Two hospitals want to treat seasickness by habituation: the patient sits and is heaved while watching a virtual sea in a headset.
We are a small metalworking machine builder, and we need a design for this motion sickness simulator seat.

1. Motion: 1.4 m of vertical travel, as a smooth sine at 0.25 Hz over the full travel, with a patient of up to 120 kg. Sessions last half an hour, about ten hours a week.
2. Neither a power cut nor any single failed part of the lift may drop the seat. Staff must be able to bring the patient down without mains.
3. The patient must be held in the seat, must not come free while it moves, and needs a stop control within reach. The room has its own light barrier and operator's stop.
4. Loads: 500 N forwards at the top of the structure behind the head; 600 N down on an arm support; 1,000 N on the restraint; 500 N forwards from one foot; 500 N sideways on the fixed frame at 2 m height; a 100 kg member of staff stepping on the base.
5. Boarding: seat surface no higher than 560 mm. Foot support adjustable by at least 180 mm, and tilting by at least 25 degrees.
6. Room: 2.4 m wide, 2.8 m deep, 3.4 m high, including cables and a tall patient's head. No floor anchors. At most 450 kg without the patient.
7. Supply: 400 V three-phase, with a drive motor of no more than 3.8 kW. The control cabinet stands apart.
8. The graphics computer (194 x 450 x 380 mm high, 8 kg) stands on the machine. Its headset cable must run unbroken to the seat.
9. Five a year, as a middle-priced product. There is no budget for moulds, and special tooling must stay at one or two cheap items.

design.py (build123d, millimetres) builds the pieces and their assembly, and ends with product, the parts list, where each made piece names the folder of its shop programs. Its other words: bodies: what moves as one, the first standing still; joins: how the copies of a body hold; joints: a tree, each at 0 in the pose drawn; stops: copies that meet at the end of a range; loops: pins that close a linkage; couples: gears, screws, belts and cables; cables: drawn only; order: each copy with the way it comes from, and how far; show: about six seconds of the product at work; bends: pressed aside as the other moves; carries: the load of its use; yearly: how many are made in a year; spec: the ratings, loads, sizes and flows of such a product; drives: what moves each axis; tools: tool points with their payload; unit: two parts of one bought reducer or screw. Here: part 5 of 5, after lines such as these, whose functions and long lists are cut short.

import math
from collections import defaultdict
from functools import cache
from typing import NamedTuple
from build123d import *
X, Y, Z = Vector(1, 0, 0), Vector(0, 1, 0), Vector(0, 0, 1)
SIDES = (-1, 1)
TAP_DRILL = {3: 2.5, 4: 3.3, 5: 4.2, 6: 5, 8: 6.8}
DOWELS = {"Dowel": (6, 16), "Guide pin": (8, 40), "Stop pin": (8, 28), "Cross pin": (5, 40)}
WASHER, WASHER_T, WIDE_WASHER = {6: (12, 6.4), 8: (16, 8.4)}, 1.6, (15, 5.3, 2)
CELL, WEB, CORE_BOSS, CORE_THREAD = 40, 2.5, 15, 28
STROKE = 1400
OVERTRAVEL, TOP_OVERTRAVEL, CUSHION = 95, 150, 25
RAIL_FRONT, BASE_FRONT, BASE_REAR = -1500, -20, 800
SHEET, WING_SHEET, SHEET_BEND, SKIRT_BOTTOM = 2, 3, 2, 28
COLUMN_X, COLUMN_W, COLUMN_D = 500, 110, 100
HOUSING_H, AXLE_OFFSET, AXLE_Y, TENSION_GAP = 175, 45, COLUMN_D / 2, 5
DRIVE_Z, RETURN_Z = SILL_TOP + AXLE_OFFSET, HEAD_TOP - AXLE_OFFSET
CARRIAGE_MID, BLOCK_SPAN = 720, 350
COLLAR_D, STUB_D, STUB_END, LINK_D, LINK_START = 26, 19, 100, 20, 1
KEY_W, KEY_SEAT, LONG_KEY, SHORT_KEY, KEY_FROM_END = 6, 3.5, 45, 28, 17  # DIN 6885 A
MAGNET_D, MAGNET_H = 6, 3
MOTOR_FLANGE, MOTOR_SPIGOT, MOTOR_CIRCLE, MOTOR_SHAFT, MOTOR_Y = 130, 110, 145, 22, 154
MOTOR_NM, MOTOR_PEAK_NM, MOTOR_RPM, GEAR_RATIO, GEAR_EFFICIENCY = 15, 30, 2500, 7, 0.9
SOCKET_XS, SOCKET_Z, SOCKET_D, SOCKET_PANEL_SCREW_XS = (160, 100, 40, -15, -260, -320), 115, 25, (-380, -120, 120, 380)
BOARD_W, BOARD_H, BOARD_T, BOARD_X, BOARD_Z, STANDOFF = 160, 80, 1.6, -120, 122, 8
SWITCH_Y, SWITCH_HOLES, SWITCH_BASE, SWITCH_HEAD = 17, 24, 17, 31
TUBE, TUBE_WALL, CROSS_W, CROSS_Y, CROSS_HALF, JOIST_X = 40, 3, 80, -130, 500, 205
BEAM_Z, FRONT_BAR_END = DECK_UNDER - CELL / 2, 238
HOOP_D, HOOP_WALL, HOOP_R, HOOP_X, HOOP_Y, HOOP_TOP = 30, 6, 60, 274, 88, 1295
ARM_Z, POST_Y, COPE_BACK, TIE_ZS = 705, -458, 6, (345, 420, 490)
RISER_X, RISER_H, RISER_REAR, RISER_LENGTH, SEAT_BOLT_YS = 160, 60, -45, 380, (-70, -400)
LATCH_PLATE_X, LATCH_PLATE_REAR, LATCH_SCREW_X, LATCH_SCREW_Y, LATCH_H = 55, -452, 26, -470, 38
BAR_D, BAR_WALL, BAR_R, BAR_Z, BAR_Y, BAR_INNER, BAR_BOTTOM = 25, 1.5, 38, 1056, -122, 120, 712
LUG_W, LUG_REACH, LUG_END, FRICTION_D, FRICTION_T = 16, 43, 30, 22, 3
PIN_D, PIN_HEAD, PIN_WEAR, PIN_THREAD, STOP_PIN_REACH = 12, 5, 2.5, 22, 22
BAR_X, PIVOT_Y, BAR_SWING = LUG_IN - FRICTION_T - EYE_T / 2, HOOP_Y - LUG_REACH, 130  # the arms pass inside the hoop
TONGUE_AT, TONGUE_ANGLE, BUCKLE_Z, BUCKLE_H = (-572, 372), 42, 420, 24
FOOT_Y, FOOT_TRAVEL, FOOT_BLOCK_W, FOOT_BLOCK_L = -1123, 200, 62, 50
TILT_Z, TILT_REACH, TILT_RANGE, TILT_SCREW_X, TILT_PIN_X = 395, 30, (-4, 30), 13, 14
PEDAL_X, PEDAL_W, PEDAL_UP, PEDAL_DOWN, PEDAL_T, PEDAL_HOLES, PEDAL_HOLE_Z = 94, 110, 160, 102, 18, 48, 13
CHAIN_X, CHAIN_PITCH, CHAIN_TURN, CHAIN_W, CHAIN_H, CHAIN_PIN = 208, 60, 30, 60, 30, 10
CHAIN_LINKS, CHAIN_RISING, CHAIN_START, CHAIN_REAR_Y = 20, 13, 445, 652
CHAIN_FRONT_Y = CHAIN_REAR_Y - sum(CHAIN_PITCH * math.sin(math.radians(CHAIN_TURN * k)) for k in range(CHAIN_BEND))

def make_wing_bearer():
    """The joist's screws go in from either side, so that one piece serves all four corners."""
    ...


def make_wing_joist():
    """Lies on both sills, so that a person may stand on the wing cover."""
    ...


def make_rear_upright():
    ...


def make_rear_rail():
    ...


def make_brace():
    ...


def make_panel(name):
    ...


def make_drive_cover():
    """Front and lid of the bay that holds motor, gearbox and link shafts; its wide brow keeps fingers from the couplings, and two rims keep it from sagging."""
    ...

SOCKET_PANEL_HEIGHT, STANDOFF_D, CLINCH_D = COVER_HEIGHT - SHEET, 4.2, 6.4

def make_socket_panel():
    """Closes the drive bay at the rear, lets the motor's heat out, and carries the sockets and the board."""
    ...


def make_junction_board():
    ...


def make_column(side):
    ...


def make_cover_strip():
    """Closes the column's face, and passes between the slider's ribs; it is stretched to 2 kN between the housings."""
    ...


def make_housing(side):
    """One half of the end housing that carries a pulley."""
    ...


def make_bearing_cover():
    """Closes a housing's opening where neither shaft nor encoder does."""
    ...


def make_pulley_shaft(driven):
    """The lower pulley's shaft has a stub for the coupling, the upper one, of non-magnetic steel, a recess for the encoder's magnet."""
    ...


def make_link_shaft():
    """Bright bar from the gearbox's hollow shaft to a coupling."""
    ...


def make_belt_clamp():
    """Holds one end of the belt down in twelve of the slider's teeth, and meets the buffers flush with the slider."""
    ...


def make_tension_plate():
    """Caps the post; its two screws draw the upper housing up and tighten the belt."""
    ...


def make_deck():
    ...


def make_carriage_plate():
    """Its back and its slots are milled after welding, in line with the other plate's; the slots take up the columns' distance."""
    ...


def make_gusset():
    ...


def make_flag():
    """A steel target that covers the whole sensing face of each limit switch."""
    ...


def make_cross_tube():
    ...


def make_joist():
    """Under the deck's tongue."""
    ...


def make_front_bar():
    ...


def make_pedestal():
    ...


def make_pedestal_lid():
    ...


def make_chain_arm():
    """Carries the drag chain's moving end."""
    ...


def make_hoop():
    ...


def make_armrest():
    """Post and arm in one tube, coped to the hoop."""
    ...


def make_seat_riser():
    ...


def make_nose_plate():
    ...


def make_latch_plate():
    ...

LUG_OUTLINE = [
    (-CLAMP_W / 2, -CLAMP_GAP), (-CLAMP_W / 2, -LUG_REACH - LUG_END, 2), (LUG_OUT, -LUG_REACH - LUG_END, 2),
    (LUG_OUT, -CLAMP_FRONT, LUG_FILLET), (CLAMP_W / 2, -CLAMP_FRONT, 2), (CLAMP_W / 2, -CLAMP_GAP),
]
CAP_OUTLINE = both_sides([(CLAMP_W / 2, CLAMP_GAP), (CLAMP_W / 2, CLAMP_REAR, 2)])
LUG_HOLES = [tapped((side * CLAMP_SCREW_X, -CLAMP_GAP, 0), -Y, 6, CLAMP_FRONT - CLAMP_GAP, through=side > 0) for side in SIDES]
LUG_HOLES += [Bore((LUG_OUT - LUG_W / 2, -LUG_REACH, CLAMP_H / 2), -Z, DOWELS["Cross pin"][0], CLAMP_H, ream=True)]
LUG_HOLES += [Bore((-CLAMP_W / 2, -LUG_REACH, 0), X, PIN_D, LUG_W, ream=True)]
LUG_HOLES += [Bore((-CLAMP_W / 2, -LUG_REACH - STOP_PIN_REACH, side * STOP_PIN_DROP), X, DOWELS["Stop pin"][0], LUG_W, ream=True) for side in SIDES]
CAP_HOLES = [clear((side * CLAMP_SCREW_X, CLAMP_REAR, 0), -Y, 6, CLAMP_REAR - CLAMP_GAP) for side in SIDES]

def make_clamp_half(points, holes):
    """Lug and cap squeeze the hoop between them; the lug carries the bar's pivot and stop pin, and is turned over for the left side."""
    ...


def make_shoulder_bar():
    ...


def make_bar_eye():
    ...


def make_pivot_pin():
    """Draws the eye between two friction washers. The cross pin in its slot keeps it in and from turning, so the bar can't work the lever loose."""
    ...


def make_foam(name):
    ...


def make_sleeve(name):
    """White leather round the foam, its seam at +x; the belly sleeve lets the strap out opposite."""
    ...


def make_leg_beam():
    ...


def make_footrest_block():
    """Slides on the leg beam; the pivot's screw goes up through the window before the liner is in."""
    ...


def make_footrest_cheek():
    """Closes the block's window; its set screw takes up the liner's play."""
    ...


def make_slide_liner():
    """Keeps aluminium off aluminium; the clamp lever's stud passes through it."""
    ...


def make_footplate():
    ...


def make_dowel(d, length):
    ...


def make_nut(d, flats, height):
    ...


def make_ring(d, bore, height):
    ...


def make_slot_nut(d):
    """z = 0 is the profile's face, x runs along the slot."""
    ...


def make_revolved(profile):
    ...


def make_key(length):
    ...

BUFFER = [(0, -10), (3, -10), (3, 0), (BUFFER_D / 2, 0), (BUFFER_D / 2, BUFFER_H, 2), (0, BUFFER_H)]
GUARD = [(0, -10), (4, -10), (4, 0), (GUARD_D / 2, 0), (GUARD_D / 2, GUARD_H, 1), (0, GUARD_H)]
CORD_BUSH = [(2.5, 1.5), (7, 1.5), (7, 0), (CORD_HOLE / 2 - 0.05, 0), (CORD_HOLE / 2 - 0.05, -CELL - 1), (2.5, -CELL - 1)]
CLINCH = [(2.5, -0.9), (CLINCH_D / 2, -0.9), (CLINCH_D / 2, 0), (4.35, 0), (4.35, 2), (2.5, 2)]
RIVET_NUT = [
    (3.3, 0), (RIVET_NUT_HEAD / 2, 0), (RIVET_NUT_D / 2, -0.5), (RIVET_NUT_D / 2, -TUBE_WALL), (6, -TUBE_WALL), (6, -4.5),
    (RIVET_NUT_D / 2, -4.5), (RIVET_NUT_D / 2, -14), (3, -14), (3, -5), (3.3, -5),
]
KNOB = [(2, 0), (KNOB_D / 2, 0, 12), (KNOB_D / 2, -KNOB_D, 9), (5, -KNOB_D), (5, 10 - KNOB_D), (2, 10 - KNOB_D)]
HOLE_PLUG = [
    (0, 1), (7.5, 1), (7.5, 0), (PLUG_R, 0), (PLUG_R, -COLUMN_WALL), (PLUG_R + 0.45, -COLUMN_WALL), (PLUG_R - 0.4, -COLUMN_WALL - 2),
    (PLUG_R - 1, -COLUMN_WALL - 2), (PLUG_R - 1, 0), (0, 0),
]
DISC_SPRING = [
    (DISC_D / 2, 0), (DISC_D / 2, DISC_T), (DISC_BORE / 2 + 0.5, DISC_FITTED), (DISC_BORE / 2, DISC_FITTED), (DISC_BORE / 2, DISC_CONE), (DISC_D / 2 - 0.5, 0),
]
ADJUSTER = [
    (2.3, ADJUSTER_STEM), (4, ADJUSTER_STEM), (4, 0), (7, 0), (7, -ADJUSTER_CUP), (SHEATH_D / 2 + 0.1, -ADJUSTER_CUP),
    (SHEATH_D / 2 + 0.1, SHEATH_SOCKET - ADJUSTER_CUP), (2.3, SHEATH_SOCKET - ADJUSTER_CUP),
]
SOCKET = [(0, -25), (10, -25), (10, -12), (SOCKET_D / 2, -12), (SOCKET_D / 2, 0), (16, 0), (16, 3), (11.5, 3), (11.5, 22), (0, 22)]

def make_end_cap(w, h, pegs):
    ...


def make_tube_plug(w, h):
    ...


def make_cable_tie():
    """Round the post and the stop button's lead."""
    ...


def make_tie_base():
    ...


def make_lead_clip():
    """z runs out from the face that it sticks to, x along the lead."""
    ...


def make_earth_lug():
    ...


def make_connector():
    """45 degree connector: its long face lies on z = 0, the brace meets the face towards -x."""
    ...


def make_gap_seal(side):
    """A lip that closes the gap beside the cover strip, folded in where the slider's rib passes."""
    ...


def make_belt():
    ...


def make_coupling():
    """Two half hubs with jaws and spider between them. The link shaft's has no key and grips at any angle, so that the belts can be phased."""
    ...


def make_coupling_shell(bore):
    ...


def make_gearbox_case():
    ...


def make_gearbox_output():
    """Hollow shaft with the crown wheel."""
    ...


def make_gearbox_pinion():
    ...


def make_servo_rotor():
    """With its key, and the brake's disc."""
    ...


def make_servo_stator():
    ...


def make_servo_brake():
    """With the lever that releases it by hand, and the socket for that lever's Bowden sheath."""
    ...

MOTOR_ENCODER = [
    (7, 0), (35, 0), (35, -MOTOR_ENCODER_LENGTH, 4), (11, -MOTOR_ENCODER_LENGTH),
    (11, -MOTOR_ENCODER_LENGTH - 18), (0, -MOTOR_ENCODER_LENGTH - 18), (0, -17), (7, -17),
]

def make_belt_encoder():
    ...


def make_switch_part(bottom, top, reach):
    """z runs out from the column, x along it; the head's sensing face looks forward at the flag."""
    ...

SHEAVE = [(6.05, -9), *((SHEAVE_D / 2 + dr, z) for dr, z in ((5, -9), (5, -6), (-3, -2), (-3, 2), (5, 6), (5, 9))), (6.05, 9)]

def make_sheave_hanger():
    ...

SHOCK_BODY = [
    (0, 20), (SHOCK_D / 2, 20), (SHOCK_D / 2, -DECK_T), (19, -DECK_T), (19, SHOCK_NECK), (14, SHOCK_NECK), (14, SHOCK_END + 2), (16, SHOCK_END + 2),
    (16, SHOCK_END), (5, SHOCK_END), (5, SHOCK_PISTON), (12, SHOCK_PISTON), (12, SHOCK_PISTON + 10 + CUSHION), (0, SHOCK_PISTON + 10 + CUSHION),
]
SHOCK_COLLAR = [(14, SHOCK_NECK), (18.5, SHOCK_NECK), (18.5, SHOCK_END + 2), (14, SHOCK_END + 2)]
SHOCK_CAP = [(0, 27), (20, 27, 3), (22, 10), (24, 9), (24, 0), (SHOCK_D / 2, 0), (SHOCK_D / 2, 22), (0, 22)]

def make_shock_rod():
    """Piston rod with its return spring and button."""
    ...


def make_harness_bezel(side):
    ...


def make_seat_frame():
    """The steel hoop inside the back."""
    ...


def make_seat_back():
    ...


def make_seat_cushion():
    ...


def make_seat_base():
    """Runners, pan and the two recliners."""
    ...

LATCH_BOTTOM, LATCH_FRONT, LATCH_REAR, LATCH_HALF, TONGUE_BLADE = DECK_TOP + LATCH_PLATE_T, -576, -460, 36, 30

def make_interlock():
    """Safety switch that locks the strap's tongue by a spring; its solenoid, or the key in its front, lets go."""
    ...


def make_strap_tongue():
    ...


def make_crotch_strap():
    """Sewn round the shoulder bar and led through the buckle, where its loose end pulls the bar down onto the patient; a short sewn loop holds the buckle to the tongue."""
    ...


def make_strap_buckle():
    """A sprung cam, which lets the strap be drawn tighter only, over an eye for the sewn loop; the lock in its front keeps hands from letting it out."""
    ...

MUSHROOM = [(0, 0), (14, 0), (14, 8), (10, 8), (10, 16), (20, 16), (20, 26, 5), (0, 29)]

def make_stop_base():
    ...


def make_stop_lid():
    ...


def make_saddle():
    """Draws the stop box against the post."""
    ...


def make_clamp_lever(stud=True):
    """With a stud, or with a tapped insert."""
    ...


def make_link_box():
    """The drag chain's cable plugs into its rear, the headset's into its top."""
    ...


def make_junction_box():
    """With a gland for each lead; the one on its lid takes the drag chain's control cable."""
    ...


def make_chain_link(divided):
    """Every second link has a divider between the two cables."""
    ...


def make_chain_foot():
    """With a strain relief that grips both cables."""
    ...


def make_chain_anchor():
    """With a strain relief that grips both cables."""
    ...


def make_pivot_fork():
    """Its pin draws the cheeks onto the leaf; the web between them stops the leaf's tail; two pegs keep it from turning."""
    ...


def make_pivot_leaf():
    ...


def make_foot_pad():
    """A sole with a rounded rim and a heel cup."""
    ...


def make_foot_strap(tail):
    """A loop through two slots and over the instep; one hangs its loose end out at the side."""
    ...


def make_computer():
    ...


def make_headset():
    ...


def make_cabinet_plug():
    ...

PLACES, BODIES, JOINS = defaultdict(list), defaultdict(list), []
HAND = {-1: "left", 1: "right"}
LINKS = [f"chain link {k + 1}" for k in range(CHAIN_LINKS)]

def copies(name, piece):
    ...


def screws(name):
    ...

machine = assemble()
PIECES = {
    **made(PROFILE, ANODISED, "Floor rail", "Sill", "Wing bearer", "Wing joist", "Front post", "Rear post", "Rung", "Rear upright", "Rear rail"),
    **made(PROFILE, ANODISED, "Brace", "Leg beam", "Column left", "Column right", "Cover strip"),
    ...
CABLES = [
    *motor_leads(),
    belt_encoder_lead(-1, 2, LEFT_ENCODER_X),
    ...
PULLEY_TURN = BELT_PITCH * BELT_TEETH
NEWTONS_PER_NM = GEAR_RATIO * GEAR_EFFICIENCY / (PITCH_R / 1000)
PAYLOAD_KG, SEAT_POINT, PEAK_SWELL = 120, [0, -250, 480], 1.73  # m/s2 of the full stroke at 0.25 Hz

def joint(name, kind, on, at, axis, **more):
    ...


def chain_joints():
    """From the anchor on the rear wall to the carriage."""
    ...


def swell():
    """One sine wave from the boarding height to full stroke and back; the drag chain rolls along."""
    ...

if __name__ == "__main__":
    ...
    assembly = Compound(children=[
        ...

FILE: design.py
        *copies("Dowel", make_dowel(*DOWELS["Dowel"])),  # Dowel
        *copies("Housing half drilled", make_housing(1)),  # Housing half drilled
        *copies("Guide pin", make_dowel(*DOWELS["Guide pin"])),  # Guide pin
        *copies("Buffer", make_revolved(BUFFER)),  # Buffer
        *copies("Bearing cover", make_bearing_cover()),  # Bearing cover
        *copies("Short key", make_key(SHORT_KEY)),  # Short key
        *copies("Return shaft", make_pulley_shaft(False)),  # Return shaft
        *copies("Belt", make_belt()),  # Belt
        *copies("Belt clamp", make_belt_clamp()),  # Belt clamp
        *copies("Hole plug", make_revolved(HOLE_PLUG)),  # Hole plug
        *copies("Gap seal left", make_gap_seal(-1)),  # Gap seal left
        *copies("Gap seal right", make_gap_seal(1)),  # Gap seal right
        *copies("Cover strip", make_cover_strip()),  # Cover strip
        *copies("Wide washer", make_ring(*WIDE_WASHER)),  # Wide washer
        *copies("Switch base", make_switch_part(0, SWITCH_BASE, 15)),  # Switch base
        *copies("Switch head", make_switch_part(SWITCH_BASE, SWITCH_BASE + SWITCH_HEAD, 22)),  # Switch head
        *copies("Tension plate", make_tension_plate()),  # Tension plate
        *copies("Column right", make_column(1)),  # Column right
        *copies("Encoder magnet", make_ring(MAGNET_D, 0, MAGNET_H)),  # Encoder magnet
        *copies("Belt encoder", make_belt_encoder()),  # Belt encoder
        *copies("Gearbox case", make_gearbox_case()),  # Gearbox case
        *copies("Gearbox output", make_gearbox_output()),  # Gearbox output
        *copies("Gearbox pinion", make_gearbox_pinion()),  # Gearbox pinion
        *copies("Link shaft", make_link_shaft()),  # Link shaft
        *copies("Servo stator", make_servo_stator()),  # Servo stator
        *copies("Servo rotor", make_servo_rotor()),  # Servo rotor
        *copies("Servo brake", make_servo_brake()),  # Servo brake
        *copies("Servo encoder", make_revolved(MOTOR_ENCODER)),  # Servo encoder
        *copies("Coupling", make_coupling()),  # Coupling
        *copies("Coupling shell 19", make_coupling_shell(STUB_D)),  # Coupling shell 19
        *copies("Coupling shell 20", make_coupling_shell(LINK_D)),  # Coupling shell 20
        *copies("Guard pillar", make_revolved(GUARD)),  # Guard pillar
        *copies("Bowden adjuster", make_revolved(ADJUSTER)),  # Bowden adjuster
        *copies("Cord bush", make_revolved(CORD_BUSH)),  # Cord bush
        *copies("Sheave hanger", make_sheave_hanger()),  # Sheave hanger
        *copies("Sheave", make_revolved(SHEAVE)),  # Sheave
        *copies("Slot nut M6", make_slot_nut(6)),  # Slot nut M6
        *copies("Pull knob", make_revolved(KNOB)),  # Pull knob
        *copies("Outer panel low", make_panel("Outer panel low")),  # Outer panel low
        *copies("Slot nut M5", make_slot_nut(5)),  # Slot nut M5
        *copies("Outer panel middle", make_panel("Outer panel middle")),  # Outer panel middle
        *copies("Outer panel top", make_panel("Outer panel top")),  # Outer panel top
        *copies("Inner panel low", make_panel("Inner panel low")),  # Inner panel low
        *copies("Inner panel middle", make_panel("Inner panel middle")),  # Inner panel middle
        *copies("Inner panel top", make_panel("Inner panel top")),  # Inner panel top
        *copies("Wing bearer", make_wing_bearer()),  # Wing bearer
        *copies("Wing joist", make_wing_joist()),  # Wing joist
        *copies("Wing cover", make_panel("Wing cover")),  # Wing cover
        *copies("Fascia spacer", make_ring(10, 5.3, -BASE_FRONT)),  # Fascia spacer
        *copies("Fascia", make_panel("Fascia")),  # Fascia
        *copies("Brace", make_brace()),  # Brace
        *copies("Brace connector", make_connector()),  # Brace connector
        *copies("Hand hole panel", make_panel("Hand hole panel")),  # Hand hole panel
        *copies("Window panel", make_panel("Window panel")),  # Window panel
        *copies("Socket panel", make_socket_panel()),  # Socket panel
        *copies("Clinch nut", make_revolved(CLINCH)),  # Clinch nut
        *copies("Standoff", make_ring(STANDOFF_D, 3, SHEET + STANDOFF)),  # Standoff
        *copies("Power socket", make_revolved(SOCKET)),  # Power socket
        *copies("Signal socket", make_revolved(SOCKET)),  # Signal socket
        *copies("Socket nut", make_nut(SOCKET_D, 30, 4)),  # Socket nut
        *copies("Junction board", make_junction_board()),  # Junction board
        *copies("Earth lug", make_earth_lug()),  # Earth lug
        *copies("Drive cover", make_drive_cover()),  # Drive cover
        *copies("Rear upright", make_rear_upright()),  # Rear upright
        *copies("Rear rail", make_rear_rail()),  # Rear rail
        *copies("Rear panel low", make_panel("Rear panel low")),  # Rear panel low
        *copies("Rear panel chain", make_panel("Rear panel chain")),  # Rear panel chain
        *copies("Rear panel middle", make_panel("Rear panel middle")),  # Rear panel middle
        *copies("Rear panel top", make_panel("Rear panel top")),  # Rear panel top
        *copies("Deck", make_deck()),  # Deck
        *copies("Cross tube", make_cross_tube()),  # Cross tube
        *copies("Joist", make_joist()),  # Joist
        *copies("Front bar", make_front_bar()),  # Front bar
        *copies("Carriage plate", make_carriage_plate()),  # Carriage plate
        *copies("Gusset", make_gusset()),  # Gusset
        *copies("Pedestal", make_pedestal()),  # Pedestal
        *copies("Pedestal lid", make_pedestal_lid()),  # Pedestal lid
        *copies("Chain arm", make_chain_arm()),  # Chain arm
        *copies("Hoop", make_hoop()),  # Hoop
        *copies("Armrest", make_armrest()),  # Armrest
        *copies("Rivet nut", make_revolved(RIVET_NUT)),  # Rivet nut
        *copies("Lead clip", make_lead_clip()),  # Lead clip
        *copies("Tie base", make_tie_base()),  # Tie base
        *copies("Link box", make_link_box()),  # Link box
        *copies("Shock body", make_revolved(SHOCK_BODY)),  # Shock body
        *copies("Shock collar", make_revolved(SHOCK_COLLAR)),  # Shock collar
        *copies("Shock rod", make_shock_rod()),  # Shock rod
        *copies("Shock cap nut", make_revolved(SHOCK_CAP)),  # Shock cap nut
        *copies("Switch flag", make_flag()),  # Switch flag
        *copies("Wide tube plug", make_tube_plug(CROSS_W, TUBE)),  # Wide tube plug
        *copies("Tube plug", make_tube_plug(TUBE, TUBE)),  # Tube plug
        *copies("Junction box", make_junction_box()),  # Junction box
        *copies("Leg beam", make_leg_beam()),  # Leg beam
        *copies("Nose plate", make_nose_plate()),  # Nose plate
        *copies("Washer M6", make_ring(*WASHER[6], WASHER_T)),  # Washer M6
        *copies("Interlock plate", make_latch_plate()),  # Interlock plate
        *copies("Interlock", make_interlock()),  # Interlock
        *copies("Stop box", make_stop_base()),  # Stop box
        *copies("Stop box lid", make_stop_lid()),  # Stop box lid
        *copies("Stop button", make_revolved(MUSHROOM)),  # Stop button
        *copies("Stop saddle", make_saddle()),  # Stop saddle
        *copies("Cable tie", make_cable_tie()),  # Cable tie
        *copies("Arm foam", make_foam("Arm foam")),  # Arm foam
        *copies("Arm sleeve", make_sleeve("Arm sleeve")),  # Arm sleeve
        *copies("Seat riser", make_seat_riser()),  # Seat riser
        *copies("Crush sleeve", make_ring(14, 8.4, RISER_H - 2 * TUBE_WALL)),  # Crush sleeve
        *copies("Tall tube plug", make_tube_plug(TUBE, RISER_H)),  # Tall tube plug
        *copies("Seat base", make_seat_base()),  # Seat base
        *copies("Seat cushion", make_seat_cushion()),  # Seat cushion
        *copies("Seat back", make_seat_back()),  # Seat back
        *copies("Seat back frame", make_seat_frame()),  # Seat back frame
        *copies("Harness bezel left", make_harness_bezel(-1)),  # Harness bezel left
        *copies("Harness bezel right", make_harness_bezel(1)),  # Harness bezel right
        *copies("Pivot lug", make_clamp_half(LUG_OUTLINE, LUG_HOLES)),  # Pivot lug
        *copies("Stop pin", make_dowel(*DOWELS["Stop pin"])),  # Stop pin
        *copies("Pivot cap", make_clamp_half(CAP_OUTLINE, CAP_HOLES)),  # Pivot cap
        *copies("Shoulder bar", make_shoulder_bar()),  # Shoulder bar
        *copies("Bar eye", make_bar_eye()),  # Bar eye
        *copies("Belly foam", make_foam("Belly foam")),  # Belly foam
        *copies("Belly sleeve", make_sleeve("Belly sleeve")),  # Belly sleeve
        *copies("Chest foam", make_foam("Chest foam")),  # Chest foam
        *copies("Chest sleeve", make_sleeve("Chest sleeve")),  # Chest sleeve
        *copies("Strap tongue", make_strap_tongue()),  # Strap tongue
        *copies("Crotch strap", make_crotch_strap()),  # Crotch strap
        *copies("Strap buckle", make_strap_buckle()),  # Strap buckle
        *copies("Friction washer", make_ring(FRICTION_D, PIN_D + 0.2, FRICTION_T)),  # Friction washer
        *copies("Pivot pin", make_pivot_pin()),  # Pivot pin
        *copies("Cross pin", make_dowel(*DOWELS["Cross pin"])),  # Cross pin
        *copies("Disc spring", make_revolved(DISC_SPRING)),  # Disc spring
        *copies("Pivot lever", make_clamp_lever(stud=False)),  # Pivot lever
        *copies("Footrest block", make_footrest_block()),  # Footrest block
        *copies("Pivot fork", make_pivot_fork()),  # Pivot fork
        *copies("Pivot leaf", make_pivot_leaf()),  # Pivot leaf
        *copies("Slide liner", make_slide_liner()),  # Slide liner
        *copies("Footrest cheek", make_footrest_cheek()),  # Footrest cheek
        *copies("Footplate", make_footplate()),  # Footplate
        *copies("Foot pad", make_foot_pad()),  # Foot pad
        *copies("Foot strap left", make_foot_strap(True)),  # Foot strap left
        *copies("Foot strap right", make_foot_strap(False)),  # Foot strap right
        *copies("Clamp lever", make_clamp_lever()),  # Clamp lever
        *copies("Beam cap", make_end_cap(CELL, CELL, [(0, 0, TAP_DRILL[8])])),  # Beam cap
        *copies("Chain foot", make_chain_foot()),  # Chain foot
        *copies("Chain anchor", make_chain_anchor()),  # Chain anchor
        *copies("Chain link", make_chain_link(False)),  # Chain link
        *copies("Divided chain link", make_chain_link(True)),  # Divided chain link
        *copies("Computer", make_computer()),  # Computer
        *copies("Headset", make_headset()),  # Headset
        *copies("Cabinet plug", make_cabinet_plug()),  # Cabinet plug
        *screws("Countersunk screw M6x16"),  # Countersunk screw M6x16
        *screws("Countersunk screw M6x20"),  # Countersunk screw M6x20
        *screws("Cap screw M3x6"),  # Cap screw M3x6
        *screws("Cap screw M4x45"),  # Cap screw M4x45
        *screws("Cap screw M5x10"),  # Cap screw M5x10
        *screws("Cap screw M6x14"),  # Cap screw M6x14
        *screws("Cap screw M6x22"),  # Cap screw M6x22
        *screws("Cap screw M6x35"),  # Cap screw M6x35
        *screws("Cap screw M6x50"),  # Cap screw M6x50
        *screws("Cap screw M6x60"),  # Cap screw M6x60
        *screws("Cap screw M6x65"),  # Cap screw M6x65
        *screws("Cap screw M8x10"),  # Cap screw M8x10
        *screws("Cap screw M8x20"),  # Cap screw M8x20
        *screws("Cap screw M8x25"),  # Cap screw M8x25
        *screws("Cap screw M8x40"),  # Cap screw M8x40
        *screws("Cap screw M8x50"),  # Cap screw M8x50
        *screws("Cap screw M8x80"),  # Cap screw M8x80
        *screws("Cap screw M8x130"),  # Cap screw M8x130
        *screws("Button screw M4x8"),  # Button screw M4x8
        *screws("Button screw M4x10"),  # Button screw M4x10
        *screws("Button screw M4x12"),  # Button screw M4x12
        *screws("Button screw M5x8"),  # Button screw M5x8
        *screws("Button screw M5x10"),  # Button screw M5x10
        *screws("Button screw M5x12"),  # Button screw M5x12
        *screws("Button screw M5x16"),  # Button screw M5x16
        *screws("Button screw M5x30"),  # Button screw M5x30
        *screws("Button screw M5x35"),  # Button screw M5x35
        *screws("Button screw M6x16"),  # Button screw M6x16
        *screws("Button screw M6x20"),  # Button screw M6x20
        *screws("Button screw M6x25"),  # Button screw M6x25
        *screws("Button screw M6x35"),  # Button screw M6x35
        *screws("Button screw M8x25"),  # Button screw M8x25
        *screws("Button screw M8x50"),  # Button screw M8x50
        *screws("Set screw M5x8"),  # Set screw M5x8
        *screws("Set screw M6x6"),  # Set screw M6x6
    ])

product = {
    "name": "Seasickness simulator with a heaving seat",
    "yearly": 5,
    "pieces": PIECES,
    "bodies": dict(BODIES),
    "joins": JOINS,
    "joints": [
        # Past each stop the buffers give 25 more, at the lower one with the shock absorbers; the range leaves that out
        joint("heave", "slide", "frame", (0, AXLE_Y, CARRIAGE_MID), Z, moves="carriage", range=[-OVERTRAVEL, STROKE + TOP_OVERTRAVEL]),
        joint("link shaft", "hinge", "frame", (0, AXLE_Y, DRIVE_Z), X),
        joint("rotor", "hinge", "frame", (0, MOTOR_Y, DRIVE_Z), Y),
        *(joint(f"{HAND[side]} return pulley", "hinge", "frame", (side * COLUMN_X, AXLE_Y, RETURN_Z), X) for side in SIDES),
        joint("shoulder bar", "hinge", "carriage", (0, PIVOT_Y, BAR_Z), -X, range=[0, BAR_SWING], holds_by=["Friction washer-1", "Bar eye-1"]),
        joint("footrest", "slide", "carriage", (0, FOOT_Y, BEAM_Z), Y, range=[0, FOOT_TRAVEL], holds_by=["Clamp lever-1", "Leg beam-1"]),
        joint("footplate", "hinge", "footrest", (0, FOOT_Y, TILT_Z), X, range=list(TILT_RANGE), holds_by=["Pivot fork-1", "Pivot leaf-1"]),
        *chain_joints(),
    ],
    "stops": [
        {"joint": "heave", "at": -OVERTRAVEL, "between": ["Slider-1", "Buffer-1"]},
        {"joint": "heave", "at": STROKE + TOP_OVERTRAVEL, "between": ["Slider-1", "Buffer-3"]},
        # In use the bar comes down on the patient, and the strap, drawn tight, holds it there; the stop pins carry it over the empty seat
        {"joint": "shoulder bar", "at": 0, "between": ["Bar eye-1", "Stop pin-1"]},
        {"joint": "shoulder bar", "at": BAR_SWING, "between": ["Chest sleeve-1", "Hoop-1"]},
        {"joint": "footrest", "at": 0, "between": ["Footrest block-1", "Cap screw M8x10-2"]},
        {"joint": "footrest", "at": FOOT_TRAVEL, "between": ["Footrest block-1", "Cap screw M8x10-1"]},
    ],
    "loops": [{"between": [LINKS[0], "carriage"], "at": [CHAIN_X, CHAIN_FRONT_Y, CHAIN_START], "axis": list(X)}],
    "couples": [
        {"follows": "link shaft", "drive": "heave", "ratio": -360 / PULLEY_TURN, "between": ["Pulley-1", "Slider-1"], "belt": "Belt-1"},
        {"follows": "link shaft", "drive": "heave", "ratio": -360 / PULLEY_TURN, "between": ["Pulley-3", "Slider-2"], "belt": "Belt-2"},
        {"follows": "left return pulley", "drive": "link shaft", "between": ["Pulley-2", "Pulley-1"], "belt": "Belt-1"},
        {"follows": "right return pulley", "drive": "link shaft", "between": ["Pulley-4", "Pulley-3"], "belt": "Belt-2"},
        {"follows": "rotor", "drive": "link shaft", "ratio": GEAR_RATIO, "between": ["Gearbox pinion-1", "Gearbox output-1"], "unit": True},
    ],
    "bends": [[f"Gap seal {hand}-{column}", f"Slider-{column}"] for hand in HAND.values() for column in (1, 2)],
    "drives": [{
        "joint": "heave", "by": ["Servo stator-1", "Servo rotor-1"], "brake": True, "speed": round(MOTOR_RPM / 60 / GEAR_RATIO * PULLEY_TURN),
        "rated": round(MOTOR_NM * NEWTONS_PER_NM), "peak": round(MOTOR_PEAK_NM * NEWTONS_PER_NM),
    }],
    "tools": [{"on": "Seat cushion-1", "at": SEAT_POINT, "payload_kg": PAYLOAD_KG}],
    "carries": [{"on": ["Seat cushion-1"], "newtons": round(PAYLOAD_KG * (9.81 + PEAK_SWELL))}],
    "cables": CABLES,
    "order": machine.order(),
    "show": [
        {"move": {"shoulder bar": 120}, "seconds": 0.8},
        {"move": {"shoulder bar": 0, "footrest": 120, "footplate": 20}, "seconds": 0.8},
        *swell(),
    ],
    "spec": {
        "grams": 395000, "volts": 400, "watts": 3800,
        "loads": [
            {"on": "Hoop-1", "newtons": 500, "way": [0, -1, 0], "at": [0, HOOP_Y, HOOP_TOP]},
            {"on": "Armrest-1", "newtons": 600, "way": [0, 0, -1], "at": [-HOOP_X, (HOOP_Y + POST_Y) / 2, ARM_Z]},
            {"on": "Interlock-1", "newtons": 1000, "way": [0, 0, 1], "at": [0, TONGUE_AT[0], LATCH_BOTTOM + LATCH_H]},
            {"on": "Footplate-1", "newtons": 500, "way": [0, -1, 0], "at": [PEDAL_X, FOOT_Y + TILT_REACH, TILT_Z]},
        ],
    },
}
